University and company research labs want a robot that drives itself to a bench, shelf or dropped object, picks things up and carries them elsewhere. It is a mobile base with a collaborative arm, a hand and its own eyes. Researchers will open it, rewire it and change its tools, so every unit must come out with hand tools. It works indoors on dry, hard floors, among furniture and people, and needs a stop button within easy reach.

It is a premium product, but development money is short. The maker is a small robotics workshop. At this volume no injection mould or special extrusion die pays, and two fitters do all the assembly.

| Need | Target or limit |
|---|---|
| Volume | 10 a year |
| Base footprint, without arm | 650 x 1,050 mm at most |
| Base turning on the spot | inside a 1.2 m circle |
| Height, arm lowered | 1.75 m at most |
| Mass | 140 kg at most |
| Load in the hand | 2.7 kg |
| Tool and load together | 5 kg |
| Picking, 250 mm beyond the base's front edge | from the floor and from a shelf at 1.8 m |
| Objects | up to 140 mm wide, round or square |
| Viewpoint | at least 1.3 m high, looking ahead and down |
| Travel | 0.8 m/s; ramps of 1 in 12 |
| Stability | no tipping at 8° of tilt in any permitted pose |
| Work on one charge | 4 h |
| Loss of power | base and load stay held |
| Tool interface | ISO 9409-1-50-4-M6 |
| Arm's foot, to fit existing bench stands | four M8 and two 8 mm dowels on a 132 mm circle |

**Design reasoning**

**What the brief asks of the machine**

Three cases size it: the arm stretched out level with its load, the base at the foot of a ramp, and the arm reaching sideways with its shoulder high. Masses below are estimates until parts are weighed.

**Reaching both the floor and the top shelf**

1. *A lift carries the arm.* The arm measures 425 + 392 = 817 mm from shoulder to wrist. With the hand pointing down at the floor, the wrist stands about 330 mm high. A fixed shoulder halfway to 1.8 m would be 735 mm from both levels, leaving √(817² − 735²) = 357 mm forward. The base's front edge is already 420 mm ahead of the shoulder. From there the arm would need about 995 mm, with more load on its large joints. A 771 mm lift moves the shoulder from 614 to 1,385 mm instead.

2. *The arm leaves the column sideways, its first axis level.* The shoulder then lies 249 mm from the middle, almost at the deck's edge (270 mm). The same carriage facing forward would leave it about 200 mm behind the front edge. The price is stability, because the base is narrower than it is long.

3. *A ball screw drives the lift.* Carriage, arm and load weigh about 27 kg, or 270 N. On a 10 mm lead that needs 270 × 0.010/2π = 0.43 N m before losses; the motor gives 1.27. At 1,500 rpm the lift moves at 250 mm/s. A belt would need a reducer, and a broken belt would drop the arm. The motor has a power-off brake, and a key in the screw's top winds the lift by hand.

4. *An 80 mm slot profile, 1,000 mm long, is both column and guide bed.* Size 20 rails lie in parallel milled seats on its sides. Each has one block, the longer one on the arm's side. Shims take up the column's width. Stretched left, the arm puts about 170 N m on the foot, so gussets and a 6 mm plate spread it to the side rails, 490 mm apart.

**Keeping two driven wheels on the floor**

5. *The drive wheels sit at mid-length, with four castors around them.* The base turns about its own middle and sweeps 1,045 mm. Rigid wheels would hang in the air at the foot of a ramp, where the hollow is about 14 mm deep.

6. *Each wheel has its own sprung swing arm.* It drops 17 mm and rises 18. The spring gives 62.5 N/mm × 6.5 mm = 406 N; through levers of 55 and 186 mm that is 120 N at the wheel, and the unit's weight makes it about 160 N. The low pivot limits the change in wheel load to 48/186 = 0.26 N per newton of traction.

7. *Each wheel has a 200 W gearmotor.* A 1 in 12 ramp takes about 104 N, plus 25 N assumed for rolling. That is 5.8 N m per wheel; the motors are rated at 14. Grip is the limit, most of all in reverse, when traction unloads the wheels: the ramp then needs a friction of 65 / (160 − 0.26 × 65) = 0.45, and its foot, where the wheels hang lower, about 0.52.

**An arm of two joint sizes**

8. *Three large and three small modules make six axes.* Each has a 100 to 1 strain wave gear, a frameless motor and a hollow shaft for the cables. Planetary gears would add backlash at the hand. Stretched out with its load, the arm puts about 111 N m on the shoulder and 13 on the wrists. The gears allow 150 and 28 N m at peak, but 67 and 7.8 for full life.

9. *Spring-applied brakes lock the motor shafts.* A pin drops between the teeth of a star that slips between bronze rings. At a friction of 0.1, a large brake holds 2 × 0.1 × 520 N × 16.3 mm × 100 = 170 N m.

10. *Housings and elbow are cast in A356; the links are drawn tubes.* The housings' barrels have walls of 4 and 3.5 mm. Milling these hollow T shapes from solid would waste most of the block, while a sand pattern is affordable. Three dowels carry each spigot's torque: 150 N m at 50 mm is 1,000 N each, or 51 MPa on 5 mm pins. In the upper tube's 20 mm glued laps, 150 N m makes 0.75 MPa of shear as torsion and up to 1.5 as bending.

**Holding a box and a bottle with one hand**

11. *Three fingers, four motors.* Two flat jaws would touch a bottle along two lines. Here each finger has one worm gearmotor; its linkage keeps the tip upright for a pinch, then folds the finger when an object stops the first phalanx. The fourth motor spreads two fingers. Open tip pads stand 167 mm apart. A motor's 4 N m over 95 mm gives 42 N before friction. The self-locking worms keep the grip without power.

**Power, sight and stopping**

12. *Two 25.6 V, 40 Ah packs hold 2,048 Wh.* At an average of 320 W that is 6.4 h; one pack would give 3.2. They sit low, 20 mm toward the side away from the arm.

13. *A lidar on the front deck steers; a depth camera on a pan and tilt head tops the column.* The lidar misses objects lower than its scan, so the camera must watch for them. That is not enough to protect a foot or a kneeling person: before release the base must get safety-rated scanners near the floor, which stop it whichever way it drives or turns. Their fields depend on a braking test, and they cost money and room.

14. *The control box stands behind the column with the stop button on its roof.* An inverter feeds its standard 48 V, 1,200 W supply, at the cost of a second conversion. Pressing stop first brakes the motors; a second later power drops and the brakes close.

15. *The gripper's two cables run outside the arm.* It needs 24 V and 3 A, while the tool socket gives 12 V and 0.6 A. Joint power and bus run inside. The arm's spare cable lies coiled under the box.

**Making ten a year**

- Frame and column: stock 6063 profile, sawn, drilled and tapped.
- Deck, trays, gussets and ribs: laser-cut 6061. The main carriage plates are milled where seats or edge holes need it.
- Castings: machined at seats and necks, then painted.
- Hubs, shafts and motor cans: turned; bearing seats on the shafts are ground.
- Joint caps, gripper shell and fan grille: printed in PA12, without moulds.
- Control box: 1.5 mm steel shell, bent and welded to its floor and roof.
- Fingers: milled 6061 phalanges with laser-cut stainless links.
- Bought: gears, motors, bearings, guides, ball screw, castors, batteries, sensors and drives.

**Assembly and service**

1. Bolt the lower frame; hang the wheel units; add trays and electronics.
2. Add posts and upper rails, slide in the batteries, then fit deck, rollers and castors.
3. Build the mast aside, setting the right rail from the carriage, and lower it on.
4. Fit head and control box. The box is ballast, so it goes on before the arm.
5. Build the joints aside, then join and dowel the arm from the carriage outward.
6. Add the gripper, dress the cables through full travel and calibrate.

Batteries leave between the left posts. With its strut screw, set screw and circlip out, drawing back a pivot pin lowers one wheel for a new tyre.

**Check against the brief**

- Volume: processes suit ten a year; not costed.
- Footprint: met, 570 mm over the rollers by 916.
- Turning: met, 1,045 mm.
- Height: met, about 1.56 m.
- Mass: to be tested. The program estimates 110 kg; the ramp sums above assume about 125 plus the load.
- Load, 2.7 kg in the hand and 5 kg in all: met by the arm, at peak torque only. Moving at full stretch shortens gear life, and the motors' heat in long holds has still to be worked out. The hand's hold is to be tested: a 42 N pinch carries 2.7 kg only if friction exceeds 26.5 / (2 × 42) = 0.32.
- Picking: met by geometry, about 345 mm beyond the front edge at the floor and at least 280 at 1.8 m.
- Objects: width met at 167 mm; grip on real objects to be tested.
- Viewpoint: met, at least 1.45 m over the head's tilt.
- Speed: met, 0.94 m/s at 100 wheel rpm.
- Ramps: to be tested, with the arm folded and the lift down. Wet floors may defeat it, and a slow approach to a square 5 mm edge can stop it. Whether the labs' floors have such edges is still to be asked; if so, the base needs larger castors.
- Stability: to be tested. Stretched left with the lift up, it would tip at about 5°. A safety controller therefore bars poses below 10°. This cuts leftward reach from 1,305 mm off the middle to an estimated 1,040 with the lift down and 870 with it up.
- Four hours: met by calculation, 6.4 h.
- Loss of power: met for the arm by brake torque, 170 against 111 N m and 28 against 13. Wheels and lift also have power-off brakes, but their holding torque is to be tested. Each joint can sag by up to 0.9° before its pin catches. At full stretch to the left, shoulder, elbow and wrist together lower the hand by about 17 + 10 + 4 = 31 mm. This stays open until the labs say whether they can allow it; if not, the brake stars need more teeth.
- Tool and foot interfaces: met, with four M6 on 50 mm, a 31.5 mm pilot and a 6 mm dowel at the tool, and four M8 and two 8 mm dowels on 132 mm at the foot.
- Stop button: met from the rear and the right, 0.79 m high and 265 and 186 mm inside those edges. Missed from the front, where it lies 650 mm in behind the column, and from the left, across the arm: a second button must be added there.
- Hand tools: screws, nuts and pull dowels hold the units, but room for a tool at each one isn't shown and has to be checked on the model.
- Work among people: missed until the base has its safety-rated scanners. Their places among the rollers and castors, their fields and their link to the stop circuit have still to be worked out, and the model doesn't have them.

Other trade-offs: the joints have no torque sensors, so contact force near people must be proved by test. The safety controller caps the arm's speed. It must also trip the stop when a motor draws more current than pose and load explain, which isn't in the model yet; the test sets both limits before release, and picking may slow. The outer cables limit wrist turns. The optical reader's land pattern is still unchecked: boards are ordered only once it agrees with the maker's drawing and a bought reader sits right on a full-size print of it.

design.py (build123d, millimetres) builds the pieces and their assembly, and ends with product, the parts list, where each made piece names the folder of its shop programs. Its other words: bodies: what moves as one, the first standing still; joins: how the copies of a body hold; joints: a tree, each at 0 in the pose drawn; stops: copies that meet at the end of a range; loops: pins that close a linkage; couples: gears, screws, belts and cables; rolls: how it runs on the floor; springs: their two ends; cables: drawn only; order: each copy with the way it comes from, and how far; show: about six seconds of the product at work; along: threaded on before the wire is fixed; yearly: how many are made in a year; spec: the ratings, loads, sizes and flows of such a product; drives: what moves each axis; tools: tool points with their payload; tolerances: datums, sizes and fits that matter, by piece. Part 1 of 6:

FILE: design.py
"""Mobile manipulator: differential base, lift column, six-axis arm, three-finger gripper and camera head."""

import functools
import itertools
import math
from collections import defaultdict
from contextlib import contextmanager
from dataclasses import dataclass, replace

from build123d import *


YEARLY = 10

# ---------------------------------------------------------------- screws and fits
# Cap screws are of class 12.9, the others 10.9. Every screw and stud without a locking nut is set with medium threadlocker.
PITCH = {3: 0.5, 4: 0.7, 5: 0.8, 6: 1, 8: 1.25, 10: 1.5, 12: 1.75}
CLEAR = {3: 3.4, 4: 4.5, 5: 5.5, 6: 6.6, 8: 9, 10: 11}
CAP_HEAD = {3: 5.5, 4: 7, 5: 8.5, 6: 10, 8: 13}
BUTTON_HEAD = {3: 5.7, 4: 7.6, 5: 9.5, 6: 10.5}
KEY = {3: 2.5, 4: 3, 5: 4, 6: 5, 8: 6}
CAP, BUTTON, SUNK = "ISO4762", "ISO7380", "ISO10642"
SINK = 2.24  # countersink over thread diameter
SLIP = 0.05  # play of a spigot or a running pin
BOND = 0.06  # play of a glued seat between machined faces
TUBE_BOND = 0.15  # glue line on a drawn tube
TIGHT = 0.02  # interference of a press fit
WAVE_GRIP = 0.03  # of a wave generator on its shaft, p6 in H6
EDGE = 0.5  # lead-in chamfer

# ---------------------------------------------------------------- base
BAR = 30  # slot 8 profile
FRAME_W, FRAME_L = 520, 780
FRAME_Z, POST_L = 88, 180
POST_Y, CROSS_Y = 125, 140
TOP_END_L = 500
SIDE_X, END_Y, CORNER_Y = (FRAME_W - BAR) / 2, (FRAME_L + BAR) / 2, (FRAME_L - BAR) / 2
CROSS_L = FRAME_W - 2 * BAR
LOWER_Z, TRAY_Z = FRAME_Z + BAR / 2, FRAME_Z + BAR
UPPER_Z, DECK_Z = TRAY_Z + POST_L + BAR / 2, TRAY_Z + POST_L + BAR
SLOT, SLOT_DEPTH, SLOT_LIP = 8.2, 9, 2.2
DECK_W, DECK_L, DECK_T, DECK_R = 540, 916, 8, 25
DECK_TOP = DECK_Z + DECK_T
WASHER_D, WASHER_T = 28, 4
WASHER_X, WASHER_Y = (155, 240), 200
TRAY_T, SHELF_T = 5, 4
BLOCK_W, BLOCK_L, BLOCK_T = 60, 140, 20  # castor block
BLOCK_X = (CROSS_L - BLOCK_W) / 2
CASTOR_X, CASTOR_Y = 204, (FRAME_L - BLOCK_L) / 2  # as far out as the fork clears the side rail
CASTOR_D, CASTOR_W, CASTOR_H, CASTOR_TRAIL = 75, 25, 100, 24
CASTOR_TURN = {(-1, -1): 245, (1, -1): 275, (-1, 1): 270, (1, 1): 290}
ANGLE_L, ANGLE_T, ANGLE_HOLE = 28, 4, 17  # brackets at the corner posts
ROLLER_D, ROLLER_W, ROLLER_X, ROLLER_Y, ROLLER_Z = 70, 22, 250, 406, 54
BRACKET_T = 6
WHEEL_D, WHEEL_W, WHEEL_X = 180, 50, 189
AXLE_Z, AXLE_D, AXLE_L = WHEEL_D / 2, 14, 48
SWING_X, SWING_T = 143, 16  # swing arm
PIVOT_Y, PIVOT_Z = -186, 48  # low and far ahead: a newton of traction shifts the wheel's load by 0.26 N
DROOP, BUMP = 5.3, 5.6  # degrees: each wheel drops 17 mm and rises 18 by itself; the foot of a ramp of 1 in 12 asks 14
HORN_W, STRUT_L, STRUT_POST, WHEEL_SPRING = 14, 100, 12, (12, 20)
WHEEL_SPRING_FREE, WHEEL_SPRING_COILS = 83.5, 10  # 410 N: 160 N on each wheel, and 65 at full droop; the strut screw has six turns in before it touches the spring
GEARMOTOR_D, GEARMOTOR_L = 62, 138
BATTERY_W, BATTERY_L, BATTERY_H, BATTERY_X, BATTERY_Y = 198, 155, 165, 20, -177.5  # they stand toward the side away from the arm
LIDAR_W, LIDAR_H, LIDAR_Y = 72, 77, -360
STAND_W, STAND_L, STAND_H, STAND_X, STAND_Y = 136, 118, 55, 132, -324
SHELF_W, SHELF_L, SHELF_H, SHELF_Y = 440, 190, 90, 265  # shelf for the drivers

# ---------------------------------------------------------------- mast and carriage
FOOT_T, FOOT_FRONT, FOOT_REAR = 6, -185, 155
MAST_Z = DECK_TOP + FOOT_T
COLUMN_W, COLUMN_L, COLUMN_Y, COLUMN_SLOT = 80, 1000, -10, 20
COLUMN_TOP = MAST_Z + COLUMN_L
COLUMN_LIP, COLUMN_DEPTH = 4.3, 12.2
PLATE = 10
GUSSET_W, GUSSET_H, GUSSET_TOP, GUSSET_END = 534, 95, 116, 25
RIB_X, RIB_L, RIB_H, RIB_TOP, RIB_END = 50, 110, 79, 32, 24
SPACER_X, SPACER_H = 193, 48
RAIL_L, RAIL_W, RAIL_H, RAIL_PITCH, GUIDE_H = 960, 20, 17.5, 60, 30  # size 20 profile rail
RAIL_Y, RAIL_Z = COLUMN_Y - COLUMN_SLOT, COLUMN_TOP - 2 - RAIL_L / 2
RAIL_SEAT, RAIL_SEAT_W = 0.5, RAIL_W + 1  # milled
RAIL_SEAT_Y = {-1: RAIL_Y - (RAIL_SEAT_W - RAIL_W) / 2, 1: RAIL_Y}  # the left rail is pushed against its rear shoulder, the datum; the right one is set from the carriage
SCREW_Y, SCREW_LEAD = 58, 10  # ball screw 16 x 10: 1500 rpm at full speed, and it whirls at 2800
THRUST_D, THRUST_L = 82, 86  # housing of its fixed bearings
COLLAR_Z, COLLAR_H, COLLAR_FRONT, COLLAR_REAR = 535, 55, -88, 90
LEFT_CHEEK_H = 65  # it carries the arm, on a long guide block
COLLAR_MID, COLLAR_X = COLLAR_Z + COLLAR_H / 2, COLUMN_W / 2 + GUIDE_H
NUT_PLATE_T, NUT_PLATE_FRONT = 20, 38
LEDGE_Z, LEDGE_T = 552, 18
ARM_X, ARM_Y, ARM_Z = -160, -38, 665
ARM_PLATE_W, ARM_PLATE_H, ARM_PLATE_T, BRACE_Y = 170, 172, 12, 33.5
BUFFER_D, BUFFER_H, BUFFER_POSTS = 20, 20, (60, 30)  # the posts leave a finger's room at both ends of the travel
LIFT_DOWN = COLLAR_MID - NUT_PLATE_T / 2 - BUFFER_POSTS[0] - BUFFER_H - MAST_Z - RIB_H
LIFT_UP = COLUMN_TOP - COLLAR_MID - NUT_PLATE_T / 2 - BUFFER_POSTS[1] - BUFFER_H
TOP_REAR, TOP_CAP_T = 104, 12

# ---------------------------------------------------------------- head
PAN_X, PAN, TILT = 10, -5, 27
SERVO_L, SERVO_W, SERVO_H, SERVO_NOSE = 65, 40, 38, 14
HORN_D, HORN_T, HORN_PCD = 28, 3.5, 20
YOKE_T, YOKE_W, YOKE_H = 2, 28, 42
CAMERA_L, CAMERA_W, CAMERA_H, CAMERA_NECK = 180, 36, 27, 28
SADDLE_L, SADDLE_W, SADDLE_T = 90, 44, 8

# ---------------------------------------------------------------- control box
BOX_W, BOX_L, BOX_H, BOX_FRONT = 440, 205, 282, 155
BOX_T, BOX_FLOOR, BOX_RETURN, BOX_BEND = 1.5, 3, 22, 1.5
LEG_L, LEG_X, LEG_Y = 85, 90, 45
BOX_Z, BOX_Y = DECK_TOP + LEG_L, BOX_FRONT + BOX_L / 2
FAN_Y, FAN_Z, FAN_HOLES = -8, 205, 105
GRILLE_W, GRILLE_H, GRILLE_T = 140, 122, 8
HATCH_W, HATCH_H, HATCH_Z = 156, 80, 50

# ---------------------------------------------------------------- arm
UPPER_ARM, FOREARM, FOREARM_DROP = 425, 392.3, 56.3
POSE = (18.8, -128.1, -72.8, -122.3, 132.2, 100.9)
FOOT_D, FOOT_H, FOOT_FLANGE, FOOT_PCD = 149, 24.2, 10, 132
UPPER_TUBE_D, UPPER_TUBE_WALL, UPPER_COLLAR = 86, 3, 12
FORE_TUBE_D, FORE_TUBE_WALL, FORE_COLLAR = 75, 2.5, 30
ELBOW_MOUTH, ELBOW_SOCKET = 67, 16
TOOL_L, TOOL_D = 35.3, 76
ISO_D, ISO_PCD, ISO_PILOT, ISO_DOWEL = 63, 50, 31.5, 6  # ISO 9409-1-50-4-M6
BOARD_T, GASKET_T, GASKET_GAP = 1.6, 1.5, 1  # the cap squeezes its foam gasket by a third
LEAD_D, TIE_W = 6, 4.8  # the gripper's two cables and their ties
UPPER_TIES, UPPER_TIE_ANGLE, FORE_TIE, FORE_TIE_ANGLE = (45, 195), 215, 236, 100


@dataclass(frozen=True)
class Module:
    """Sizes of a joint module. Its z runs from the seam at the output into the housing; its neck points along x."""

    name: str
    d: float
    wall: float
    centre: float  # height of the neck's axis
    reach: float  # axis to the neck's face
    neck: float
    rim: float  # height of the slanted rim on the axis
    slant: float
    cap: tuple  # sections of the cap above the rim: radius, slant, height
    spigot: float
    spigot_l: float
    radial_z: float
    radial_l: float
    hub_t: float
    web: float
    start: float  # the housing's end face
    felt: float  # free thickness of the seal between that face and the hub
    # all that follows is inside
    m: int
    count: int  # screws in each of the gear's two bolt circles
    flange: float
    pcd: float
    flange_z: float
    can_z: float
    seat: float
    ring_top: float
    can: float
    gear: float
    gear_end: float
    output: float
    output_pcd: float
    output_m: int
    output_l: float
    flex: float
    wave_z: float
    stator: float
    air_gap: float
    stack_z: float
    stack: float
    winding: float
    end_wall: float
    can_top: float
    front: tuple  # bearing: bore, outside, width
    rear: tuple
    wave_seat: float
    seal: tuple  # between the gear and the motor: shaft, outside, width
    baffle: float  # thickness of the grease wall
    rotor_seat: float
    rotor_bore: float
    tail: float
    bore: float
    tube: float
    tube_wall: float
    star_t: float
    tooth: float  # width of the star's teeth
    collar: float  # on the brake pin
    disc: tuple  # the code disc: bore, outside
    preload: tuple  # the rear bearing's wave washer: bore, outside, sheet
    pin: tuple  # the dowels of a spigot: diameter, length
    spring: tuple  # the brake's disc spring: outside, sheet, fitted height
    pin_r: float
    post_r: float
    posts: tuple  # standoffs under and over the board
    board: float
    cable: float
    lead: float  # the motor's three wires together
    rated: float
    peak: float

    @property
    def board_z(self):
        return self.can_top + self.posts[0]


LARGE = Module(
    "Large", d=120, wall=4, centre=65, reach=70.8, neck=114, rim=101, slant=22,
    cap=((59.7, 14, 113.5), (57, 7, 124.5), (51, 3, 131.5), (42, 0, 135)),
    spigot=100, spigot_l=13, radial_z=7.5, radial_l=14, hub_t=2.8, web=4.5, start=5, felt=3,
    m=4, count=12, flange=110, pcd=102, flange_z=10, can_z=20, seat=23, ring_top=35, can=94,
    gear=90, gear_end=40, output=76, output_pcd=60, output_m=5, output_l=18, flex=62, wave_z=24,
    stator=85, air_gap=63, stack_z=48, stack=13, winding=5.5, end_wall=68, can_top=80,
    front=(30, 42, 7), rear=(25, 37, 7), wave_seat=30, seal=(28, 35, 4), baffle=1.5, rotor_seat=27, rotor_bore=51, tail=24, bore=20, tube=18, tube_wall=2,
    star_t=2, tooth=5, collar=10, disc=(22, 37), preload=(31.5, 36.5, 0.3), pin=(5, 14),
    spring=(40, 0.8, 1.1), pin_r=30, post_r=41, posts=(15, 20), board=94, cable=5, lead=4, rated=67, peak=150)
SMALL = Module(
    "Small", d=78, wall=3.5, centre=47, reach=47.7, neck=73, rim=72, slant=20,
    cap=((38.8, 13, 83.5), (37.5, 6, 93.5), (34.5, 2, 99.5), (29, 0, 102)),
    spigot=64, spigot_l=10.5, radial_z=6.2, radial_l=10, hub_t=2, web=4, start=3.5, felt=2,
    m=3, count=8, flange=70, pcd=64, flange_z=8, can_z=15, seat=17.5, ring_top=27, can=57,
    gear=54, gear_end=30, output=48, output_pcd=40, output_m=3, output_l=14, flex=36, wave_z=20,
    stator=50, air_gap=35, stack_z=35.5, stack=14, winding=4, end_wall=55.5, can_top=65,
    front=(20, 32, 7), rear=(15, 24, 5), wave_seat=19, seal=(18, 24, 3), baffle=1, rotor_seat=17, rotor_bore=26, tail=14, bore=11, tube=10, tube_wall=1.5,
    star_t=1.5, tooth=3, collar=7, disc=(12.7, 24.4), preload=(19.5, 23.5, 0.25), pin=(4, 10),
    spring=(23, 0.45, 0.65), pin_r=16, post_r=24.5, posts=(12, 10), board=62, cable=3.5, lead=3, rated=7.8, peak=28)
RATIO = 100

# ---------------------------------------------------------------- gripper
COUPLING_D, COUPLING_T, COUPLING_SPIGOT = 80, 12, 70
GRIP_BASE_D, GRIP_FLOOR, SHELL_Z, PALM_Z, PALM_T = 106, 30, 27, 116, 4
SHELL = ((SHELL_Z, 104, 104, 50), (42, 114, 114, 44), (58, 126, 126, 37), (80, 132, 128, 33), (100, 132, 126, 31), (PALM_Z, 128, 116, 28))  # z, width, depth, corner
SHELL_WALL = 2.5
SIDE_COVER, SEAM = (76, 72, 16, 73), 0.6  # breadth, height, corner and level of the covers on both flanks
FINGER_X, FINGER_Y, FINGER_Z, SPREAD_Z = 36, 40, 112, 96
PROXIMAL, MEDIAL, DISTAL = 57, 38, 38
FINGER_W, CHEEK, MEDIAL_W, LINK_T = 28.6, 3, 22, 4
LEAN = 35  # the open finger leans out, while its tip stands straight
CRANK_R, CRANK_ANGLE, CRANK_T = 23, 22, 2.5
ROCKER_ARMS, ROCKER_T, ROCKER_PIN_L = ((9, -8), (22, 14)), 2, 8  # radius and angle of its pins for the drive link and the curl link
CURL_R, CURL_ANGLE, TIP_R, TIP_ANGLE = 6.5, 4, 15, -12  # the pins of the curl link and the tip link, from the fingertip's axle
CURL, LEVER_T, TIP_COLLAR = 75, 2, (7, 2)  # degrees by which the tip can curl away from its lever; the collar that keeps the lever on
TIP_LINK_W, TIP_LINK_T, TIP_LINK_BOW, ANCHOR_T, MOTOR_SPACER = 7, 2, 6, 3, 5.5
ANCHOR = (5.5, 17)  # pin of the return spring, which also stops the crank
HOOK_R, HOOK_ANGLE, LEG_PIN, SPRING_PIN_L = 9, -30, (0, 21), 10  # the middle phalanx's pins for the return spring and the tip spring
KNUCKLE_PIN, LINK_PIN = 4, 3
PAD_T, PADS = 2, {"Long": (30, 20), "Short": (18, 20), "Tip": (24, 26), "Palm": (96, 42)}
FINGER_SPRING, FINGER_SPRING_FREE, FINGER_SPRING_COILS, FINGER_SPRING_TENSION = (4.8, 6.4), 37, 31, 4  # 6 N with its initial tension of 4, and 14.5 folded right in, when its hooks bear 930 MPa
TIP_WIRE, TIP_COIL, TIP_COILS, TIP_WIND = 0.7, 6.3, 11, 135  # torsion spring, wound up so many degrees in the open finger: 10 to 30 N mm
WORM_W, WORM_T, WORM_L, WORM_CAN, WORM_SQUARE, WORM_HOLES = 26, 16, 32, 26, 8, 12.5  # worm gearmotor
BULKHEAD_T, FRONT_BULKHEAD_T, FRONT_BULKHEAD_Y = 6, 15, -18.5
CRADLE_D, CRADLE_T, JOURNAL_D, SPREAD_R, SPREAD_PIN, SPREAD_LINK_T = 38, 4, 14, 15, 4, 3
GRIP_BOARD = (72, 44, 56)  # length, width, height of its middle
SAFETY_BOARD = (120, 80)
SAFETY_FUSE, FUSE_PEG = (-34, 8), 2.4  # the holder of the arm's fuse, and its peg
SAFETY_PLUGS = {4: ((-50, -14), 180), 6: ((-22, -30), 0)}  # Mega-Fit headers by their pins: the supply has four and the arm six, so that neither lead fits the other
PLUG_PEG_AT, PLUG_PEG = {4: (4.6, -4.7), 6: (7.45, -4.7)}, 1.8  # the peg that keys each header

# ---------------------------------------------------------------- features that many pieces share
UP, DOWN = (Align.CENTER, Align.CENTER, Align.MIN), (Align.CENTER, Align.CENTER, Align.MAX)
X, Y, Z = Vector(1, 0, 0), Vector(0, 1, 0), Vector(0, 0, 1)
FLIP, HERE = Rot(180, 0, 0), Location()
ACROSS, ALONG = Location(Plane.XZ), Location(Plane.YZ)  # upright plates: thickness toward -y, or toward +x
SIDES = (-1, 1)
CORNERS = [(sx, sy) for sy in SIDES for sx in SIDES]
DRILLED = []


def piece(make):
    """Builds a piece once, and keeps with it the list of its drilled holes for the shop."""

    @functools.cache
    @functools.wraps(make)
    def once(*size):
        DRILLED.clear()
        part = make(*size)
        part.holes = list(DRILLED)
        return part

    return once


def polar(r, angle):
    return r * math.cos(math.radians(angle)), r * math.sin(math.radians(angle))


def spot(x, y, z, out=Z):
    """A place on a face, with its z pointing out of the face."""
    return Location(Plane((x, y, z), z_dir=out))


def circle_of(count, pcd, z, out=Z, start=0):
    return [spot(*polar(pcd / 2, start + k * 360 / count), z, out) for k in range(count)]


def on_rim(d, z, *angles):
    return [spot(*polar(d / 2, a), z, (*polar(1, a), 0)) for a in angles]


def round_rim(count, d, z, start=0):
    return on_rim(d, z, *[start + k * 360 / count for k in range(count)])


@dataclass
class Screws:
    """A set of screws. They pass through `grip` of material before they reach their thread."""

    kind: str
    m: int
    length: float
    grip: float
    seats: list

    def on(self, place):
        """The same screws, seen from a piece that stands at `place`."""
        return replace(self, seats=[place.inverse() * seat for seat in self.seats])

    def under(self, depth):
        return [seat * Pos(0, 0, -depth) for seat in self.seats]


def drill(spots, d, depth, blind=False, ream=False, sink=0, recess=None, tap=0, thread=0, pitch=0):
    """Holes below each spot. A recess (diameter, height) lies above the spot."""
    with Locations(*spots):
        Cylinder(d / 2, depth, align=DOWN, mode=Mode.SUBTRACT)
        if tap:
            Cylinder(tap / 2, thread, align=DOWN, mode=Mode.SUBTRACT)
        if sink:
            Cone(d / 2, sink / 2, (sink - d) / 2, align=DOWN, mode=Mode.SUBTRACT)
        if recess:
            Cylinder(recess[0] / 2, recess[1], align=UP, mode=Mode.SUBTRACT)
    DRILLED.extend(dict(spot=s, d=d, depth=depth, blind=blind, ream=ream, sink=sink, recess=recess, tap=tap, thread=thread, pitch=pitch) for s in spots)


def tap(spots, m, depth, blind=True, pitch=0):
    pitch = pitch or PITCH[m]
    drill(spots, m - pitch, depth + 2 * pitch * blind, blind, tap=m, thread=depth, pitch=pitch)


def clearance(screws, depth=0, sunk=0):
    """Holes for the screws to pass; `sunk` is the depth of a counterbore."""
    recess = (CAP_HEAD[screws.m] + 1, sunk) if sunk else None
    drill(screws.seats, CLEAR[screws.m], depth or screws.grip, sink=SINK * screws.m * (screws.kind == SUNK), recess=recess)


def tapped(screws, through=0):
    """The threads that the screws go into: blind, or through that thickness."""
    tap(screws.under(screws.grip), screws.m, through or screws.length - screws.grip + 2 * PITCH[screws.m], not through)


def broken(points):
    """Corners of a half section (r, z); a third number breaks that corner by a chamfer."""
    corners = []
    for before, (r, z, *size), after in zip(points[-1:] + points[:-1], points, points[1:] + points[:1]):
        for other in (before, after) if size else ():
            step = size[0] / math.dist((r, z), other[:2])
            corners.append((r + (other[0] - r) * step, z + (other[1] - z) * step))
        if not size:
            corners.append((r, z))
    return corners


def half_section(points):
    return Face(Wire.make_polygon([(r, 0, z) for r, z in broken(points)]))


def ring_section(bore, d, z0, z1, edge=0):
    corners = [(bore / 2, z0), (d / 2, z0), (d / 2, z1), (bore / 2, z1)]
    return [(*corner, edge) if edge and corner[0] else corner for corner in corners]


def lobes(*circles):
    """An outline stretched round circles (x, y, radius), given counter-clockwise."""
    ways, edges = [], []
    for (x0, y0, r0), (x1, y1, r1) in zip(circles, circles[1:] + circles[:1]):
        ways.append(math.degrees(math.atan2(y1 - y0, x1 - x0) - math.acos((r0 - r1) / math.hypot(x1 - x0, y1 - y0))))
    for k, (x, y, r) in enumerate(circles):
        x1, y1, r1 = circles[(k + 1) % len(circles)]
        start, sweep = ways[k - 1], (ways[k] - ways[k - 1]) % 360
        arc = [Vector(x, y) + Vector(*polar(r, start + sweep * f)) for f in (0, 0.5, 1)]
        edges += [Edge.make_three_point_arc(*arc), Edge.make_line(arc[2], Vector(x1, y1) + Vector(*polar(r1, ways[k])))]
    return Face(Wire(edges))


# ---------------------------------------------------------------- standard parts
@piece
def make_screw(kind, m, length):
    r, tip = m / 2, 0.12 * m
    head = {
        CAP: lambda: [(r, 0), (CAP_HEAD[m] / 2, 0), (CAP_HEAD[m] / 2, m, 0.1 * m), (0, m)],
        BUTTON: lambda: [(r, 0), (BUTTON_HEAD[m] / 2, 0), (BUTTON_HEAD[m] / 2, 0.08 * m), (0.72 * m, 0.35 * m), (0.42 * m, 0.55 * m), (0, 0.55 * m)],
        SUNK: lambda: [(r, r - SINK * r), (SINK * r, 0), (0, 0)],
    }[kind]()
    with BuildPart() as screw:
        revolve(half_section([(0, -length), (r, -length, tip), *head]), Axis.Z)
        with BuildSketch(Plane.XY.offset(head[-1][1])):
            RegularPolygon(KEY[m] / 2 * (1 if kind == CAP else 0.8), 6, major_radius=False)
        extrude(amount=-m * (0.55 if kind == CAP else 0.35), mode=Mode.SUBTRACT)
    return screw.part


@piece
def make_shoulder_screw(d, length, m, thread):
    """ISO 7379. The head bears on z = 0."""
    with BuildPart() as screw:
        revolve(half_section([(0, -length - thread), (m / 2, -length - thread, 0.6), (m / 2, -length), (d / 2, -length), (d / 2, 0),
                              (0.8 * d, 0), (0.8 * d, 0.7 * d, EDGE), (0, 0.7 * d)]), Axis.Z)
        with BuildSketch(Plane.XY.offset(0.7 * d)):
            RegularPolygon(d / 4, 6, major_radius=False)
        extrude(amount=-0.4 * d, mode=Mode.SUBTRACT)
    return screw.part


@piece
def make_ring(bore, d, length, edge=0):
    """Washers, bushes, spacers, pins, rods and the envelopes of coil springs."""
    with BuildPart() as ring:
        revolve(half_section(ring_section(bore, d, 0, length, edge)), Axis.Z)
    return ring.part


PULL_M, PULL_DEPTH = 3, 5


@piece
def make_pull_dowel(d, length):
    """Solid, with a blind thread in its outer end for the puller."""
    with BuildPart() as dowel_pin:
        revolve(half_section([(0, 0), (d / 2, 0, 0.4), (d / 2, length, 0.2), (PULL_M / 2, length), (PULL_M / 2, length - PULL_DEPTH), (0, length - PULL_DEPTH)]), Axis.Z)
    return dowel_pin.part


@piece
def make_rod(m, length):
    with BuildPart() as rod:
        revolve(half_section([(0, -length), (m / 2, -length, 0.1 * m), (m / 2, 0), (0, 0)]), Axis.Z)
    return rod.part


@piece
def make_set_screw(m, length):
    with BuildPart() as screw:
        revolve(half_section([(0, -length), (m / 2, -length, 0.12 * m), (m / 2, 0), (0, 0)]), Axis.Z)
        with BuildSketch():
            RegularPolygon(m / 4, 6, major_radius=False)
        extrude(amount=-length / 2, mode=Mode.SUBTRACT)
    return screw.part


@piece
def make_nut(m, flats, height, collar=0):
    with BuildPart() as nut:
        with BuildSketch():
            RegularPolygon(flats / 2, 6, major_radius=False)
        extrude(amount=height)
        if collar:
            Cylinder(0.45 * flats, height + collar, align=UP)
        Hole(m / 2)
    return nut.part


def standoff_depth(m, length, stud):
    return min(length - 2 if stud else length / 2, 3 * m)


@piece
def make_standoff(m, length, stud):
    """It stands on z = 0; without a stud, both ends are tapped."""
    with BuildPart() as post:
        with BuildSketch():
            RegularPolygon(CAP_HEAD[m] / 2, 6, major_radius=False)
        extrude(amount=length)
        if stud:
            Cylinder(m / 2, stud, align=DOWN)
        with Locations(spot(0, 0, length), *[FLIP] * (not stud)):
            Cylinder(m / 2, standoff_depth(m, length, stud), align=DOWN, mode=Mode.SUBTRACT)
    return post.part


@piece
def make_slot_nut(lip, m):
    """Slides along x in a slot whose mouth is at z = 0."""
    with BuildPart() as nut:
        with BuildSketch(Plane.YZ):
            half = [(3.9, -0.4), (3.9, -lip), (7.3, -lip), (7.3, -lip - 1.8), (4.6, -lip - 4.5)]
            Polygon(*[(-y, z) for y, z in half], *reversed(half), align=None)
        extrude(amount=9, both=True)
        Hole(m / 2)
    return nut.part


@piece
def make_bearing_ring(size, outer, balls=0):
    bore, d, width = size
    split = (bore + 0.32 * (d - bore)) / 2 + 0.02 * outer
    ridge = [(split + balls * r, width / 2 + s * (balls + 0.02 * outer)) for r, s in ((0, -1), (1, -1), (1, 1), (0, 1))] if balls else []
    rim = d / 2 if outer else bore / 2
    with BuildPart() as ring:
        revolve(half_section([(rim, 0, 0.3), (split, 0), *ridge, (split, width), (rim, width, 0.3)]), Axis.Z)
    return ring.part


CLINCH = {4: (5.4, 7.9), 5: (6.4, 8.7)}  # hole and body of a self-clinching nut


@piece
def make_clinch_nut(m):
    with BuildPart() as nut:
        Cylinder(CLINCH[m][1] / 2, 2, align=UP)
        Cylinder(CLINCH[m][0] / 2, 0.9, align=DOWN)
        Hole(m / 2)
    return nut.part


CIRCLIP = {10: (9.6, 1, 1.8), 14: (13.4, 1, 2.1), 24: (22.9, 1.2, 3)}  # DIN 471: groove, thickness, breadth
GROOVE_PLAY = 0.1


def clip_groove(d, r, z):
    """Corners of the groove in a shaft of radius r, for a circlip that stands on z and is pushed upward."""
    groove, t, _ = CIRCLIP[d]
    return [(r, z - GROOVE_PLAY), (groove / 2, z - GROOVE_PLAY), (groove / 2, z + t), (r, z + t)]


@piece
def make_circlip(d):
    groove, t, breadth = CIRCLIP[d]
    with BuildPart() as clip:
        with BuildSketch():
            with Locations((0.2 * breadth, 0)):
                Circle(groove / 2 + 0.8 * breadth)
            Circle(groove / 2, mode=Mode.SUBTRACT)
            with Locations((-groove / 2, 0)):
                Rectangle(4 * breadth, breadth, mode=Mode.SUBTRACT)
        extrude(amount=t)
    return clip.part


@piece
def make_wave_washer(bore, d, sheet, height):
    """Three waves, drawn 0.15 into each of the faces that they press apart."""
    middle = (height - sheet) / 2
    rims = [Edge.make_spline([(*polar(r, a), middle + (middle + 0.15) * math.cos(math.radians(3 * a))) for a in range(0, 360, 10)], periodic=True) for r in (bore / 2, d / 2)]
    with BuildPart() as washer:
        extrude(Face.make_surface_from_curves(*rims), amount=sheet, dir=Z)
    return washer.part


@piece
def make_disc_spring(bore, d, sheet, height):
    """Its outer edge stands on z = 0; drawn 0.15 into each of the faces that it presses apart."""
    with BuildPart() as disc:
        revolve(half_section([(d / 2, -0.15), (d / 2, sheet - 0.15), (bore / 2, height + 0.15), (bore / 2, height + 0.15 - sheet)]), Axis.Z)
    return disc.part


@piece
def make_shaft_seal(shaft, d, width):
    """Its open side, on z = 0, faces the grease. Lip and rubber rim are drawn free."""
    r, rim = shaft / 2, d / 2 + 0.1
    with BuildPart() as seal:
        revolve(half_section([(rim, 0, 0.3), (rim, width), (r + 0.6, width), (r - 0.2, 0.8), (r + 0.4, 0.4), (r + 1.3, width - 1), (rim - 1, width - 1), (rim - 1, 0)]), Axis.Z)
    return seal.part


@piece
def make_o_ring(bore, cord):
    with BuildPart() as ring:
        Torus((bore + cord) / 2, cord / 2)
    return ring.part


BARB = 0.35


@piece
def make_snap_bush(hole, bore, wall):
    """Keeps a cable off the edge of a hole; its flange lies on z = 0, and its two barbed halves spring out under the wall."""
    r, flange, under = hole / 2 - TIGHT, hole / 2 + 1, -wall - SLIP
    with BuildPart() as bush:
        revolve(half_section([(bore / 2, under - 1.5), (r - 0.2, under - 1.5), (r + BARB, under), (r, under), (r, 0), (flange, 0), (flange, 0.6), (bore / 2, 0.6)]), Axis.Z)
        with Locations((0, 0, -0.4)):
            Box(2 * flange, 3 * BARB, wall + 2, align=DOWN, mode=Mode.SUBTRACT)
    return bush.part


CLIP_W, CLIP_WALL, CLIP_LEGS, CLIP_SCREW = 12, 2.3, 1.8, 7.5


def clip_eye(d):
    """The middle of a P-clip's loop, with z along what it holds."""
    return Pos(0, 0, d / 2 + CLIP_WALL) * ACROSS


def clip_screw(d, place, length=10):
    return Screws(CAP, 5, length, CLIP_LEGS, [place * spot(d / 2 + CLIP_SCREW, 0, CLIP_LEGS)])


@piece
def make_p_clip(d):
    """Band and liner as one"""
    with BuildPart() as clip:
        Box(d / 2 + CLIP_SCREW + CLIP_W / 2, CLIP_W, CLIP_LEGS, align=(Align.MIN, Align.CENTER, Align.MIN))
        with Locations(clip_eye(d)):
            Cylinder(d / 2 + CLIP_WALL, CLIP_W)
            Cylinder(d / 2, CLIP_W, mode=Mode.SUBTRACT)
        with Locations(*clip_screw(d, HERE).seats):
            Cylinder(2.65, CLIP_LEGS, align=DOWN, mode=Mode.SUBTRACT)
    return clip.part


STUD_M, STUD_L, LUG_T, LUG_L = 5, 15, 0.8, 18  # earth studs and their ring terminals


@piece
def make_stud():
    """Its head lies flush in the sheet"""
    with BuildPart() as stud:
        revolve(half_section([(0, 0), (STUD_M / 2, 0), (STUD_M / 2, STUD_L, 0.6), (0, STUD_L)]), Axis.Z)
    return stud.part


@piece
def make_ring_terminal():
    with BuildPart() as lug:
        Cylinder(4.75, LUG_T, align=UP)
        Box(8, 3.4, LUG_T, align=(Align.MIN, Align.CENTER, Align.MIN))
        Hole(2.65)
        with BuildSketch(Plane.YZ.offset(7)):
            with Locations((0, 2.45)):
                Circle(2.45)
                Circle(1.5, mode=Mode.SUBTRACT)
        extrude(amount=LUG_L - 7)
    return lug.part


@piece
def make_gland():
    """M16; its thread points down."""
    with BuildPart() as gland:
        revolve(half_section([(5, -8), (8, -8, EDGE), (8, 0), (7.6, 0), (7.6, 5.5), (10.6, 5.5), (10.6, 19), (10, 20.5), (7.6, 25), (5, 25)]), Axis.Z)
        with BuildSketch():
            RegularPolygon(9.5, 6, major_radius=False)
            Circle(5, mode=Mode.SUBTRACT)
        extrude(amount=3.5)
    return gland.part


@piece
def make_socket(m, length):
    """A round panel socket with its plug; its thread points down."""
    with BuildPart() as socket:
        revolve(half_section([(0.39 * m, -8), (m / 2, -8, EDGE), (m / 2, 0), (m / 2 + 1, 0), (m / 2 + 1, 0.4 * length), (m / 2, 0.45 * length),
                              (m / 2, length, EDGE), (0.39 * m, length)]), Axis.Z)
    return socket.part


# ================================================================ base
def turned(sx):
    """Takes what is drawn on the right side over to side sx, by half a turn about z."""
    return Rot(0, 0, 90 - 90 * sx)


def side_rail_place(sx, z):
    return Pos(sx * SIDE_X, 0, z) * turned(sx) * Rot(90, 0, 0)


def cross_rail_place(y, z):
    return Pos(0, y, z) * turned(1 if y > 0 else -1) * Rot(0, 90, 0)


RAIL_GRIP = BAR - SLOT_DEPTH


def post_screws(sx, z, way):
    return Screws(CAP, 6, 35, RAIL_GRIP, [spot(sx * SIDE_X, y, z + way * (BAR / 2 - SLOT_DEPTH), way * Z) for y in (-CORNER_Y, -POST_Y, POST_Y, CORNER_Y)])


def side_screws(sx, z, places):
    return Screws(CAP, 6, 35, RAIL_GRIP, [spot(sx * (FRAME_W / 2 - SLOT_DEPTH), y, z, sx * X) for y in places])


def end_screws(sy):
    return Screws(CAP, 6, 35, RAIL_GRIP, [spot(sx * BLOCK_X, sy * (END_Y + BAR / 2 - SLOT_DEPTH), LOWER_Z, sy * Y) for sx in SIDES])


CROSS_PLACES = (-CROSS_Y, CROSS_Y)
BLOCK_HOLES, TRAY_HOLE, BLOCK_Z = (-40, 40), 22, TRAY_Z - BLOCK_T
CASTOR_SEAT = (45, CASTOR_H - BLOCK_Z)
BLOCK_PLACES = [sy * CASTOR_Y + y for sy in SIDES for y in BLOCK_HOLES]


@functools.cache
def bar_section():
    """30 x 30 profile: four slots 8, a core bore for M6 and four corner voids."""
    half, floor = BAR / 2, BAR / 2 - SLOT_DEPTH
    slot = [(SLOT / 2, half), (SLOT / 2, half - SLOT_LIP), (8.2, half - SLOT_LIP), (8.2, floor + 3.7), (4.5, floor)]
    with BuildSketch() as section:
        RectangleRounded(BAR, BAR, 2)
        with PolarLocations(0, 4):
            Polygon(*slot[::-1], *[(-x, y) for x, y in slot], align=None, mode=Mode.SUBTRACT)
        Circle(2.5, mode=Mode.SUBTRACT)
        with GridLocations(23.2, 23.2, 2, 2):
            Circle(1.7, mode=Mode.SUBTRACT)
    return section.sketch


@piece
def make_tapped_bar(length):
    """Posts, cross rails and the box's legs."""
    with BuildPart() as bar:
        extrude(bar_section(), amount=length / 2, both=True)
        tap([spot(0, 0, s * length / 2, s * Z) for s in SIDES], 6, 16)
    return bar.part


@piece
def make_lower_side_rail():
    place = side_rail_place(1, LOWER_Z)
    with BuildPart() as rail:
        extrude(bar_section(), amount=FRAME_L / 2, both=True)
        clearance(post_screws(1, LOWER_Z, -1).on(place), sunk=SLOT_DEPTH)
        clearance(side_screws(1, LOWER_Z, [*CROSS_PLACES, *BLOCK_PLACES]).on(place), sunk=SLOT_DEPTH)
    return rail.part


@piece
def make_upper_side_rail():
    place = side_rail_place(1, UPPER_Z)
    with BuildPart() as rail:
        extrude(bar_section(), amount=FRAME_L / 2, both=True)
        clearance(post_screws(1, UPPER_Z, 1).on(place), sunk=SLOT_DEPTH)
        clearance(side_screws(1, UPPER_Z, CROSS_PLACES).on(place), sunk=SLOT_DEPTH)
    return rail.part


@piece
def make_lower_end_rail():
    with BuildPart() as rail:
        extrude(bar_section(), amount=CROSS_L / 2, both=True)
        clearance(end_screws(1).on(cross_rail_place(END_Y, LOWER_Z)), sunk=SLOT_DEPTH)
    return rail.part


@piece
def make_upper_end_rail():
    with BuildPart() as rail:
        extrude(bar_section(), amount=TOP_END_L / 2, both=True)
    return rail.part


@piece
def make_castor_block():
    """Ties a side rail to an end rail, takes the castor's stem and carries the tray"""
    level = LOWER_Z - BLOCK_Z
    with BuildPart() as block:
        Box(BLOCK_W, BLOCK_L, BLOCK_T, align=UP)
        with Locations((CASTOR_X - BLOCK_X, 0)):
            Cylinder(CASTOR_SEAT[0] / 2, CASTOR_SEAT[1], align=UP, mode=Mode.SUBTRACT)
        tap([spot(CASTOR_X - BLOCK_X, 0, CASTOR_SEAT[1], -Z)], 10, BLOCK_T - CASTOR_SEAT[1], blind=False)
        tap([spot(BLOCK_W / 2, y, level, X) for y in BLOCK_HOLES], 6, 16)
        tap([spot(0, s * BLOCK_L / 2, level, s * Y) for s in SIDES], 6, 16)
        tap([spot(-TRAY_HOLE, 0, BLOCK_T)], 5, 10)
    return block.part


ANGLE_SCREWS = Screws(BUTTON, 6, 12, ANGLE_T, [spot(ANGLE_HOLE, 0, ANGLE_T), spot(ANGLE_T, 0, ANGLE_HOLE, X)])


def angle_place(sx, sy, way):
    """In a side window, at the foot (1) or the head (-1) of a corner post: x runs along the rail and z along the post."""
    return Location(Plane((sx * SIDE_X, sy * (CORNER_Y - BAR / 2), TRAY_Z + POST_L * (way < 0)), -sy * Y, way * Z))


@piece
def make_angle_bracket():
    with BuildPart() as bracket:
        with BuildSketch(Plane.XZ):
            Polygon((0, 0), (ANGLE_L, 0), (ANGLE_L, ANGLE_T), (ANGLE_T, ANGLE_L), (0, ANGLE_L), align=None)
        extrude(amount=ANGLE_L / 2, both=True)
        with Locations((ANGLE_T, 0, ANGLE_T)):
            Box(ANGLE_L, ANGLE_L - 5, ANGLE_L, align=(Align.MIN, Align.CENTER, Align.MIN), mode=Mode.SUBTRACT)
        clearance(ANGLE_SCREWS)
    return bracket.part


CASTOR_HEAD, CASTOR_CUP, CASTOR_SHEET, CASTOR_HUB, CASTOR_STEM = 44, 5, 2.5, 29, 15
CASTOR_AXLE = Location((CASTOR_TRAIL, 0, CASTOR_D / 2 - CASTOR_H), (90, 0, 0))


@piece
def make_castor_head():
    under = -CASTOR_CUP - CASTOR_SHEET - 0.2
    with BuildPart() as head:
        revolve(half_section([(0, under - 2), (8.5, under - 2), (8.5, under), (6, under), (6, -CASTOR_CUP), (CASTOR_HEAD / 2, -CASTOR_CUP),
                              (CASTOR_HEAD / 2, 0, 2), (5, 0), (5, CASTOR_STEM, 1), (0, CASTOR_STEM)]), Axis.Z)
    return head.part


@piece
def make_castor_fork():
    top, axle = -CASTOR_CUP - 0.1, CASTOR_D / 2 - CASTOR_H
    with BuildPart() as fork:
        with BuildSketch(Plane.XZ):
            Polygon((-15, top), (CASTOR_TRAIL - 9, axle - 5), (CASTOR_TRAIL + 10, axle + 2), (19, top - 22), (15, top), align=None)
            with Locations((CASTOR_TRAIL, axle)):
                Circle(10.5)
        extrude(amount=CASTOR_HUB / 2 + CASTOR_SHEET, both=True)
        Box(2 * CASTOR_D, CASTOR_HUB, 2 * CASTOR_H, mode=Mode.SUBTRACT)
        with Locations((0, 0, top)):
            Cylinder(CASTOR_HEAD / 2, CASTOR_SHEET, align=DOWN)
            Cylinder(6.05, CASTOR_SHEET, align=DOWN, mode=Mode.SUBTRACT)
        with Locations(CASTOR_AXLE):
            Cylinder(6.5, CASTOR_HUB + 11)
            Cylinder(6.5, CASTOR_HUB, mode=Mode.SUBTRACT)
            Cylinder(4, CASTOR_HUB)
    return fork.part


@piece
def make_castor_wheel():
    half = [(4.05, CASTOR_HUB / 2 - 0.1), (9, CASTOR_HUB / 2 - 0.1), (10, 7), (24, 7), (26, CASTOR_W / 2), (CASTOR_D / 2 - 4, CASTOR_W / 2), (CASTOR_D / 2 - 1, 9.5), (CASTOR_D / 2, 5)]
    with BuildPart() as wheel:
        revolve(half_section([(r, -z) for r, z in half] + half[::-1]), Axis.Z)
    return wheel.part


BRACKET_LEG = 46  # from the roller to the end rail's screw; the side rail's lies 15 further off


def bracket_screws(sx, sy):
    return Screws(BUTTON, 6, 14, BRACKET_T, [spot(sx * x, sy * y, FRAME_Z - BRACKET_T, -Z) for x, y in ((SIDE_X, ROLLER_Y - BRACKET_LEG - 15), (ROLLER_X - BRACKET_LEG, END_Y))])


def bracket_place(sx, sy):
    return Location(Plane((sx * ROLLER_X, sy * ROLLER_Y, FRAME_Z - BRACKET_T / 2), sx * X, sx * sy * Z))


@piece
def make_roller_bracket():
    screws = bracket_screws(1, 1).on(bracket_place(1, 1))
    side, end = (seat.position for seat in screws.seats)
    with BuildPart() as bracket:
        extrude(lobes((0, 0, 12), (end.X, end.Y, 10), (side.X, side.Y, 10)), amount=BRACKET_T / 2, both=True)
        clearance(screws)
        drill([spot(0, 0, BRACKET_T / 2)], CLEAR[8], BRACKET_T)
    return bracket.part


ROLLER_BEARING = (8, 22, 7)
ROLLER_SEAT = ROLLER_BEARING[1] / 2 - 2 * TIGHT  # the bolt traps the roller's shoulder between its two bearings
ROLLER_SECTION = [(9.5, ROLLER_BEARING[2]), (ROLLER_SEAT, ROLLER_BEARING[2]), (ROLLER_SEAT, 0, EDGE), (ROLLER_D / 2 - 9, 0), (ROLLER_D / 2 - 3, 3),
                  (ROLLER_D / 2, 8), (ROLLER_D / 2, ROLLER_W - 8), (ROLLER_D / 2 - 3, ROLLER_W - 3), (ROLLER_D / 2 - 9, ROLLER_W), (ROLLER_SEAT, ROLLER_W, EDGE),
                  (ROLLER_SEAT, ROLLER_W - ROLLER_BEARING[2]), (9.5, ROLLER_W - ROLLER_BEARING[2])]


@piece
def make_roller():
    with BuildPart() as roller:
        revolve(half_section(ROLLER_SECTION), Axis.Z)
    return roller.part


# ---------------------------------------------------------------- wheel units, drawn for the right side; their z points outward along the axle
def wheel_unit_place(sx):
    return Location(Plane((sx * (SWING_X + SWING_T / 2), 0, AXLE_Z), Y, sx * X))


PIVOT, STRUT_X = (PIVOT_Y, PIVOT_Z - AXLE_Z), SWING_X + SWING_T / 2
PIVOT_D, MOTOR_PILOT = 14, 36
PIVOT_BUSH, BUSH_FLANGE = (PIVOT_D, 20, 14), (26, 3)
GEARMOTOR_SCREWS = Screws(BUTTON, 5, 25, SWING_T, circle_of(4, 50, SWING_T / 2, start=45))
HUB_Z, HUB_L, HUB_FLANGE, RIM_WEB = SWING_T / 2 + 5, 29, 10, 6
WHEEL_Z = WHEEL_X - SWING_X - SWING_T / 2
RIM_SCREWS = Screws(CAP, 6, 16, RIM_WEB, circle_of(4, 46, HUB_Z + HUB_FLANGE + RIM_WEB, start=45))
KEY_W, KEY_L, END_WASHER_T = 5, 20, 4


def swing_place(sx):
    return Pos(sx * STRUT_X, 0, AXLE_Z) * ALONG


@piece
def make_swing_arm():
    """A bell crank: it passes under the cross rail, which is its upper stop, and the spring pushes on its horn"""
    (y, z), strut, back = PIVOT, LOWER_Z - AXLE_Z, FRAME_Z - 6 - AXLE_Z
    belly, tip = z - PIVOT_D, strut + 12
    with BuildPart() as arm:
        with BuildSketch() as outline:
            Polygon((y - PIVOT_D, belly), (-100, belly), (24, -36), (36, -20), (36, 20), (22, 36), (-22, 36), (-105, back), (y + HORN_W / 2, back), (y + HORN_W / 2, tip),
                    (y - HORN_W / 2, tip), (y - HORN_W / 2, back), (y - PIVOT_D, z + 10), align=None)
            fillet([v for v in outline.vertices() if v.Y < tip - 1 or v.X > y + HORN_W], 6)
            fillet([v for v in outline.vertices() if abs(v.Y - tip) < 0.01 and v.X < y + HORN_W], 2)
        extrude(amount=SWING_T / 2, both=True)
        drill([spot(0, 0, SWING_T / 2)], MOTOR_PILOT + SLIP, SWING_T, ream=True)
        drill([spot(*PIVOT, SWING_T / 2)], PIVOT_D, SWING_T, ream=True)
        tap([spot(y, belly, 0, -Y)], 5, PIVOT_D / 2 + EDGE, blind=False)
        clearance(GEARMOTOR_SCREWS)
        drill([spot(y - HORN_W / 2, strut, 0, -X)], 11, HORN_W)
    return arm.part


PIVOT_BLOCK, END_PLAY = (50, 45, 84), 0.2
PIVOT_BLOCK_X = SWING_X - END_PLAY - BUSH_FLANGE[1] - PIVOT_BLOCK[0] / 2
PIVOT_L = PIVOT_BLOCK[0] + 2 * (BUSH_FLANGE[1] + END_PLAY) + SWING_T + GROOVE_PLAY  # from the pin's head to its circlip
PIVOT_PIN_SECTION = [(0, -3), (9, -3, EDGE), (9, 0), ((PIVOT_D - TIGHT) / 2, 0), *clip_groove(PIVOT_D, (PIVOT_D - TIGHT) / 2, PIVOT_L), ((PIVOT_D - TIGHT) / 2, PIVOT_L + 3, EDGE), (0, PIVOT_L + 3)]


RAIL_FRONT, BLOCK_GRIP = -CROSS_Y - BAR / 2, 32

def pivot_block_place(sx):
    return Pos(sx * PIVOT_BLOCK_X, RAIL_FRONT - PIVOT_BLOCK[1] / 2, TRAY_Z - PIVOT_BLOCK[2])


def pivot_block_screws(sx):
    return Screws(CAP, 6, 40, BLOCK_GRIP, [spot(sx * PIVOT_BLOCK_X + x, RAIL_FRONT - BLOCK_GRIP, LOWER_Z, -Y) for x in (-15, 15)])


BLOCK_HANGERS = Screws(SUNK, 6, 20, TRAY_T, [spot(sx * PIVOT_BLOCK_X, PIVOT_Y - 4, TRAY_Z + TRAY_T) for sx in SIDES])


@piece
def make_pivot_block():
    """Hangs from the cross rail and the front tray"""
    width, depth, height = PIVOT_BLOCK
    place = pivot_block_place(1)
    with BuildPart() as block:
        Box(width, depth, height, align=UP)
        clearance(pivot_block_screws(1).on(place), sunk=depth - BLOCK_GRIP)
        tapped(some(BLOCK_HANGERS, 1, 2).on(place))
        drill([place.inverse() * spot(PIVOT_BLOCK_X + width / 2, PIVOT_Y, PIVOT_Z, X)], PIVOT_BUSH[1] - TIGHT, width, ream=True)
    return block.part


@piece
def make_pivot_bush():
    bore, d, length = PIVOT_BUSH
    flange, t = BUSH_FLANGE
    with BuildPart() as bush:
        revolve(half_section([(bore / 2 + 0.01, t - length), (d / 2, t - length, 0.3), (d / 2, 0), (flange / 2, 0), (flange / 2, t), (bore / 2 + 0.01, t, 0.3)]), Axis.Z)
    return bush.part


@piece
def make_pivot_pin():
    """Turns with the swing arm; drawn back by 20, it lets the wheel unit down for a change of tyre"""
    with BuildPart() as pin:
        revolve(half_section(PIVOT_PIN_SECTION), Axis.Z)
    return pin.part


STRUT_WASHER_T, STRUT_THREAD, SEAT_T, SEAT_L = 3, 11, 3, 60
STRUT_FOOT = STRUT_POST + 2 * STRUT_WASHER_T  # from the rail to the washer that stops the horn
PRELOAD_L = PIVOT_Y - HORN_W / 2 - (RAIL_FRONT - STRUT_FOOT - STRUT_L + SEAT_T)
SEAT_SECTION = [(4.1, 0), (11, 0, EDGE), (11, SEAT_T), (WHEEL_SPRING[0] / 2 - 0.3, SEAT_T), (WHEEL_SPRING[0] / 2 - 0.3, SEAT_L, EDGE), (4.1, SEAT_L)]


@piece
def make_spring_seat():
    """Seats and guides the spring"""
    with BuildPart() as seat:
        revolve(half_section(SEAT_SECTION), Axis.Z)
    return seat.part


WHEEL_HUB_SECTION = [(AXLE_D / 2 + 0.01, HUB_Z, EDGE), (30, HUB_Z, EDGE), (30, HUB_Z + HUB_FLANGE, EDGE), (15 - SLIP, HUB_Z + HUB_FLANGE), (15 - SLIP, HUB_Z + HUB_L, EDGE),
                     (AXLE_D / 2 + 0.01, HUB_Z + HUB_L, EDGE)]
KEYWAY_TOP = AXLE_D / 2 + 2.3


@piece
def make_wheel_hub():
    with BuildPart() as hub:
        revolve(half_section(WHEEL_HUB_SECTION), Axis.Z)
        with Locations((KEYWAY_TOP / 2, 0, HUB_Z)):
            Box(KEYWAY_TOP, KEY_W, HUB_L, align=UP, mode=Mode.SUBTRACT)  # DIN 6885 keyway
        tapped(RIM_SCREWS, through=HUB_FLANGE)
    return hub.part


RELEASE_D, RELEASE_L = 6, 50
RELEASE_AT = spot(0, GEARMOTOR_D / 2 - 12, -SWING_T / 2 - GEARMOTOR_L + 20, Y)


@piece
def make_gearmotor():
    face, r = -SWING_T / 2, GEARMOTOR_D / 2
    with BuildPart() as motor:
        revolve(half_section([(0, face - GEARMOTOR_L), (r - 6, face - GEARMOTOR_L, 2), (r - 6, face - GEARMOTOR_L + 30), (r - 1, face - GEARMOTOR_L + 30), (r - 1, face - 52), (r, face - 52),
                              (r, face, 1), (MOTOR_PILOT / 2, face), (MOTOR_PILOT / 2, face + 4, EDGE), (8.55, face + 4), (8.55, face - 30), (0, face - 30)]), Axis.Z)
        with Locations(*GEARMOTOR_SCREWS.under(SWING_T)):
            Cylinder(2.5, 12, align=DOWN, mode=Mode.SUBTRACT)
        with Locations(RELEASE_AT):
            Cylinder(RELEASE_D / 2, RELEASE_L, align=UP, mode=Mode.SUBTRACT)
    return motor.part


@piece
def make_release_lever():
    """Latches a wheel's brake off, so that the robot rolls with flat batteries. A hand reaches it between the middle posts; its throw is not drawn"""
    with BuildPart() as lever:
        Cylinder(RELEASE_D / 2, RELEASE_L, align=UP)
        with Locations((0, 0, RELEASE_L)):
            Sphere(8)
    return lever.part


@piece
def make_gearmotor_shaft():
    end = -SWING_T / 2 + AXLE_L + 1
    with BuildPart() as shaft:
        revolve(half_section([(0, -SWING_T / 2 - 29.9), (8.5, -SWING_T / 2 - 29.9), (8.5, HUB_Z), (AXLE_D / 2, HUB_Z), (AXLE_D / 2, end, EDGE), (3, end), (3, end - 16), (0, end - 16)]), Axis.Z)
        with BuildSketch(Plane.YZ.offset(AXLE_D / 2 - 3)):
            with Locations((0, HUB_Z + HUB_L / 2)):
                SlotOverall(KEY_L, KEY_W, rotation=90)
        extrude(amount=KEY_W, mode=Mode.SUBTRACT)
    return shaft.part


@piece
def make_key():
    with BuildPart() as key:
        with BuildSketch():
            SlotOverall(KEY_L, KEY_W)
        extrude(amount=KEY_W)
    return key.part


RIM_D = 100


@piece
def make_wheel_rim():
    web, inner, outer = HUB_Z + HUB_FLANGE, WHEEL_Z - WHEEL_W / 2 + 4, WHEEL_Z + WHEEL_W / 2 - 4
    with BuildPart() as rim:
        revolve(half_section([(15, web, EDGE), (RIM_D / 2 - 8, web), (RIM_D / 2 - 5, inner), (RIM_D / 2, inner), (RIM_D / 2, outer), (RIM_D / 2 - 5, outer),
                              (RIM_D / 2 - 12, web + RIM_WEB), (15, web + RIM_WEB)]), Axis.Z)
        clearance(RIM_SCREWS)
    return rim.part


@piece
def make_tyre():
    with BuildPart() as tyre:
        with BuildSketch(Plane.XZ):
            with Locations(((WHEEL_D + RIM_D) / 4, WHEEL_Z)):
                Rectangle((WHEEL_D - RIM_D) / 2, WHEEL_W)
            fillet(vertices().group_by(Axis.X)[-1], 20)
            fillet(vertices().group_by(Axis.X)[0], 6)
            with Locations(*[(WHEEL_D / 2, WHEEL_Z + z) for z in (-9, 9)]):
                Rectangle(5, 2, mode=Mode.SUBTRACT)  # tread grooves
        revolve(axis=Axis.Z)
    return tyre.part


# ---------------------------------------------------------------- trays and the units on them
FLOOR_Z, EAR_T = TRAY_Z + TRAY_T, 2
TRAY_W, TRAY_NEAR, TRAY_FAR = CROSS_L - 2, CROSS_Y - BAR / 2, FRAME_L / 2 - 1
SHELF_Z = FLOOR_Z + SHELF_H


@dataclass(frozen=True)
class Unit:
    """A bought box with an ear at each end, or with tapped holes in its underside."""

    width: float
    depth: float
    height: float
    places: tuple
    ears: bool = True
    ports_left: bool = False

    @property
    def screws(self):
        if not self.ears:
            return Screws(BUTTON, 4, 8, BOX_FLOOR, [place * spot(s * (self.width / 2 - 15), 0, -BOX_FLOOR, -Z) for place in self.places for s in SIDES])
        return Screws(BUTTON, 4, 6, EAR_T, [place * spot(s * (self.width / 2 + 6), 0, EAR_T) for place in self.places for s in SIDES])


SWITCH = Unit(100, 66, 38, (Pos(-150, -345, FLOOR_Z),))
COMPUTER = Unit(102, 92, 48, (Pos(STAND_X, STAND_Y, FLOOR_Z),), ports_left=True)  # its sockets face the open bay
INVERTER = Unit(260, 150, 80, (Pos(-85, SHELF_Y, FLOOR_Z),))
CONVERTER = Unit(74, 74, 32, (Pos(95, 215, FLOOR_Z) * Rot(0, 0, 90),))
CONTACTOR = Unit(44, 44, 58, tuple(Pos(x, 320, FLOOR_Z) * Rot(0, 0, 90) for x in (80, 140)))
FUSE = Unit(70, 28, 30, (Pos(170, 225, FLOOR_Z) * Rot(0, 0, 90),))
CHARGE_SOCKET = Unit(36, 36, 16, (Pos(15, 368, FLOOR_Z),))
RELEASE_SWITCH = Unit(46, 32, 40, (Pos(-192, 372, FLOOR_Z) * Rot(0, 0, 180),))  # frees both wheels; its knob faces the open rear
FRAME_EARTH, DECK_EARTH = Pos(-150, 368, TRAY_Z), Pos(-50, 340, DECK_TOP) * FLIP * Rot(0, 0, 180)
DRIVER = Unit(130, 80, 30, tuple(Pos(x, SHELF_Y, SHELF_Z + SHELF_T) * Rot(0, 0, 90) for x in (-120, 10, 140)))
GATEWAY = Unit(100, 40, 40, (Pos(-55, SHELF_Y, SHELF_Z + SHELF_T) * Rot(0, 0, 90),))
FUSE_BLOCK = Unit(110, 40, 32, (Pos(75, SHELF_Y, SHELF_Z + SHELF_T) * Rot(0, 0, 90),))
MONITOR = Unit(90, 40, 40, (Pos(-186, SHELF_Y, SHELF_Z + SHELF_T) * Rot(0, 0, 90),))  # keeps the robot from tipping
IMU_AT, IMU_HOLES, IMU_POST = (5, -350), (-20, 20), 30
STAND_POSTS = [(STAND_X + sx * (STAND_W / 2 - 7), STAND_Y + sy * (STAND_L / 2 - 7)) for sx, sy in CORNERS]
SHELF_POSTS = [(sx * (SHELF_W / 2 - 10), SHELF_Y + sy * (SHELF_L / 2 - 10)) for sx, sy in CORNERS]
STUD_X, BATTERY_GAP, BATTERY_ROD = BATTERY_W + 3.3, 0.2, 195
RODS = [(BATTERY_X + s * STUD_X, BATTERY_Y) for s in SIDES]
FENCE_L, FENCE_W, FENCE_T = 260, 11, 8
FENCE_PLACES = [Pos(0, BATTERY_Y + s * ((BATTERY_L + FENCE_W) / 2 + BATTERY_GAP), FLOOR_Z) for s in SIDES]
FENCE_SCREWS = Screws(BUTTON, 4, 12, FENCE_T, [spot(x, 0, FENCE_T) for x in (-110, 0, 110)])


def tray_screws(sy):
    """Into the castor blocks, and into slot nuts in the cross rail."""
    return (Screws(SUNK, 5, 12, TRAY_T, [spot(sx * (BLOCK_X - TRAY_HOLE), sy * CASTOR_Y, FLOOR_Z) for sx in SIDES]),
            Screws(SUNK, 5, 12, TRAY_T, [spot(sx * (TRAY_W / 2 - 14), sy * CROSS_Y, FLOOR_Z) for sx in SIDES]))


def post_feet(m, length, places):
    return Screws(SUNK, m, length, TRAY_T, [spot(x, y, TRAY_Z, -Z) for x, y in places])


IMU_POSTS = [(IMU_AT[0], IMU_AT[1] + y) for y in IMU_HOLES]
STAND_FEET, IMU_FEET, SHELF_FEET = post_feet(4, 14, STAND_POSTS), post_feet(3, 10, IMU_POSTS), post_feet(4, 14, SHELF_POSTS)


def tray_place(sy):
    return Pos(0, sy * (TRAY_NEAR + TRAY_FAR) / 2, TRAY_Z)


@piece
def make_front_tray():
    place = tray_place(-1)
    with BuildPart() as tray:
        with BuildSketch() as outline:
            Rectangle(TRAY_W, TRAY_FAR - TRAY_NEAR)
            with Locations((0, (TRAY_FAR - TRAY_NEAR) / 2)):
                Rectangle(FENCE_L + 10, 2 * (TRAY_NEAR + BATTERY_Y + BATTERY_L / 2 + FENCE_W + 3))  # a tongue under the batteries
            fillet(outline.vertices(), 4)
        extrude(amount=TRAY_T)
        for screws in (*tray_screws(-1), BLOCK_HANGERS, STAND_FEET, IMU_FEET):
            clearance(screws.on(place))
        for screws in (SWITCH.screws, COMPUTER.screws, *[moved(FENCE_SCREWS, fence) for fence in FENCE_PLACES]):
            tapped(screws.on(place), through=TRAY_T)
        drill([place.inverse() * spot(x, y, FLOOR_Z) for x, y in RODS], CLEAR[6], TRAY_T)
    return tray.part


@piece
def make_rear_tray():
    place = tray_place(1)
    with BuildPart() as tray:
        with BuildSketch():
            RectangleRounded(TRAY_W, TRAY_FAR - TRAY_NEAR, 4)
        extrude(amount=TRAY_T)
        for screws in (*tray_screws(1), SHELF_FEET):
            clearance(screws.on(place))
        for unit in (INVERTER, CONVERTER, CONTACTOR, FUSE, CHARGE_SOCKET, RELEASE_SWITCH):
            tapped(unit.screws.on(place), through=TRAY_T)
        drill([place.inverse() * FRAME_EARTH * FLIP], STUD_M, TRAY_T)
    return tray.part


SHELF_PLACE, STAND_PLACE = Pos(0, SHELF_Y, SHELF_Z), Pos(STAND_X, STAND_Y, FLOOR_Z + STAND_H)
SHELF_SCREWS = Screws(BUTTON, 4, 12, SHELF_T, [spot(x, y, SHELF_Z + SHELF_T) for x, y in SHELF_POSTS])
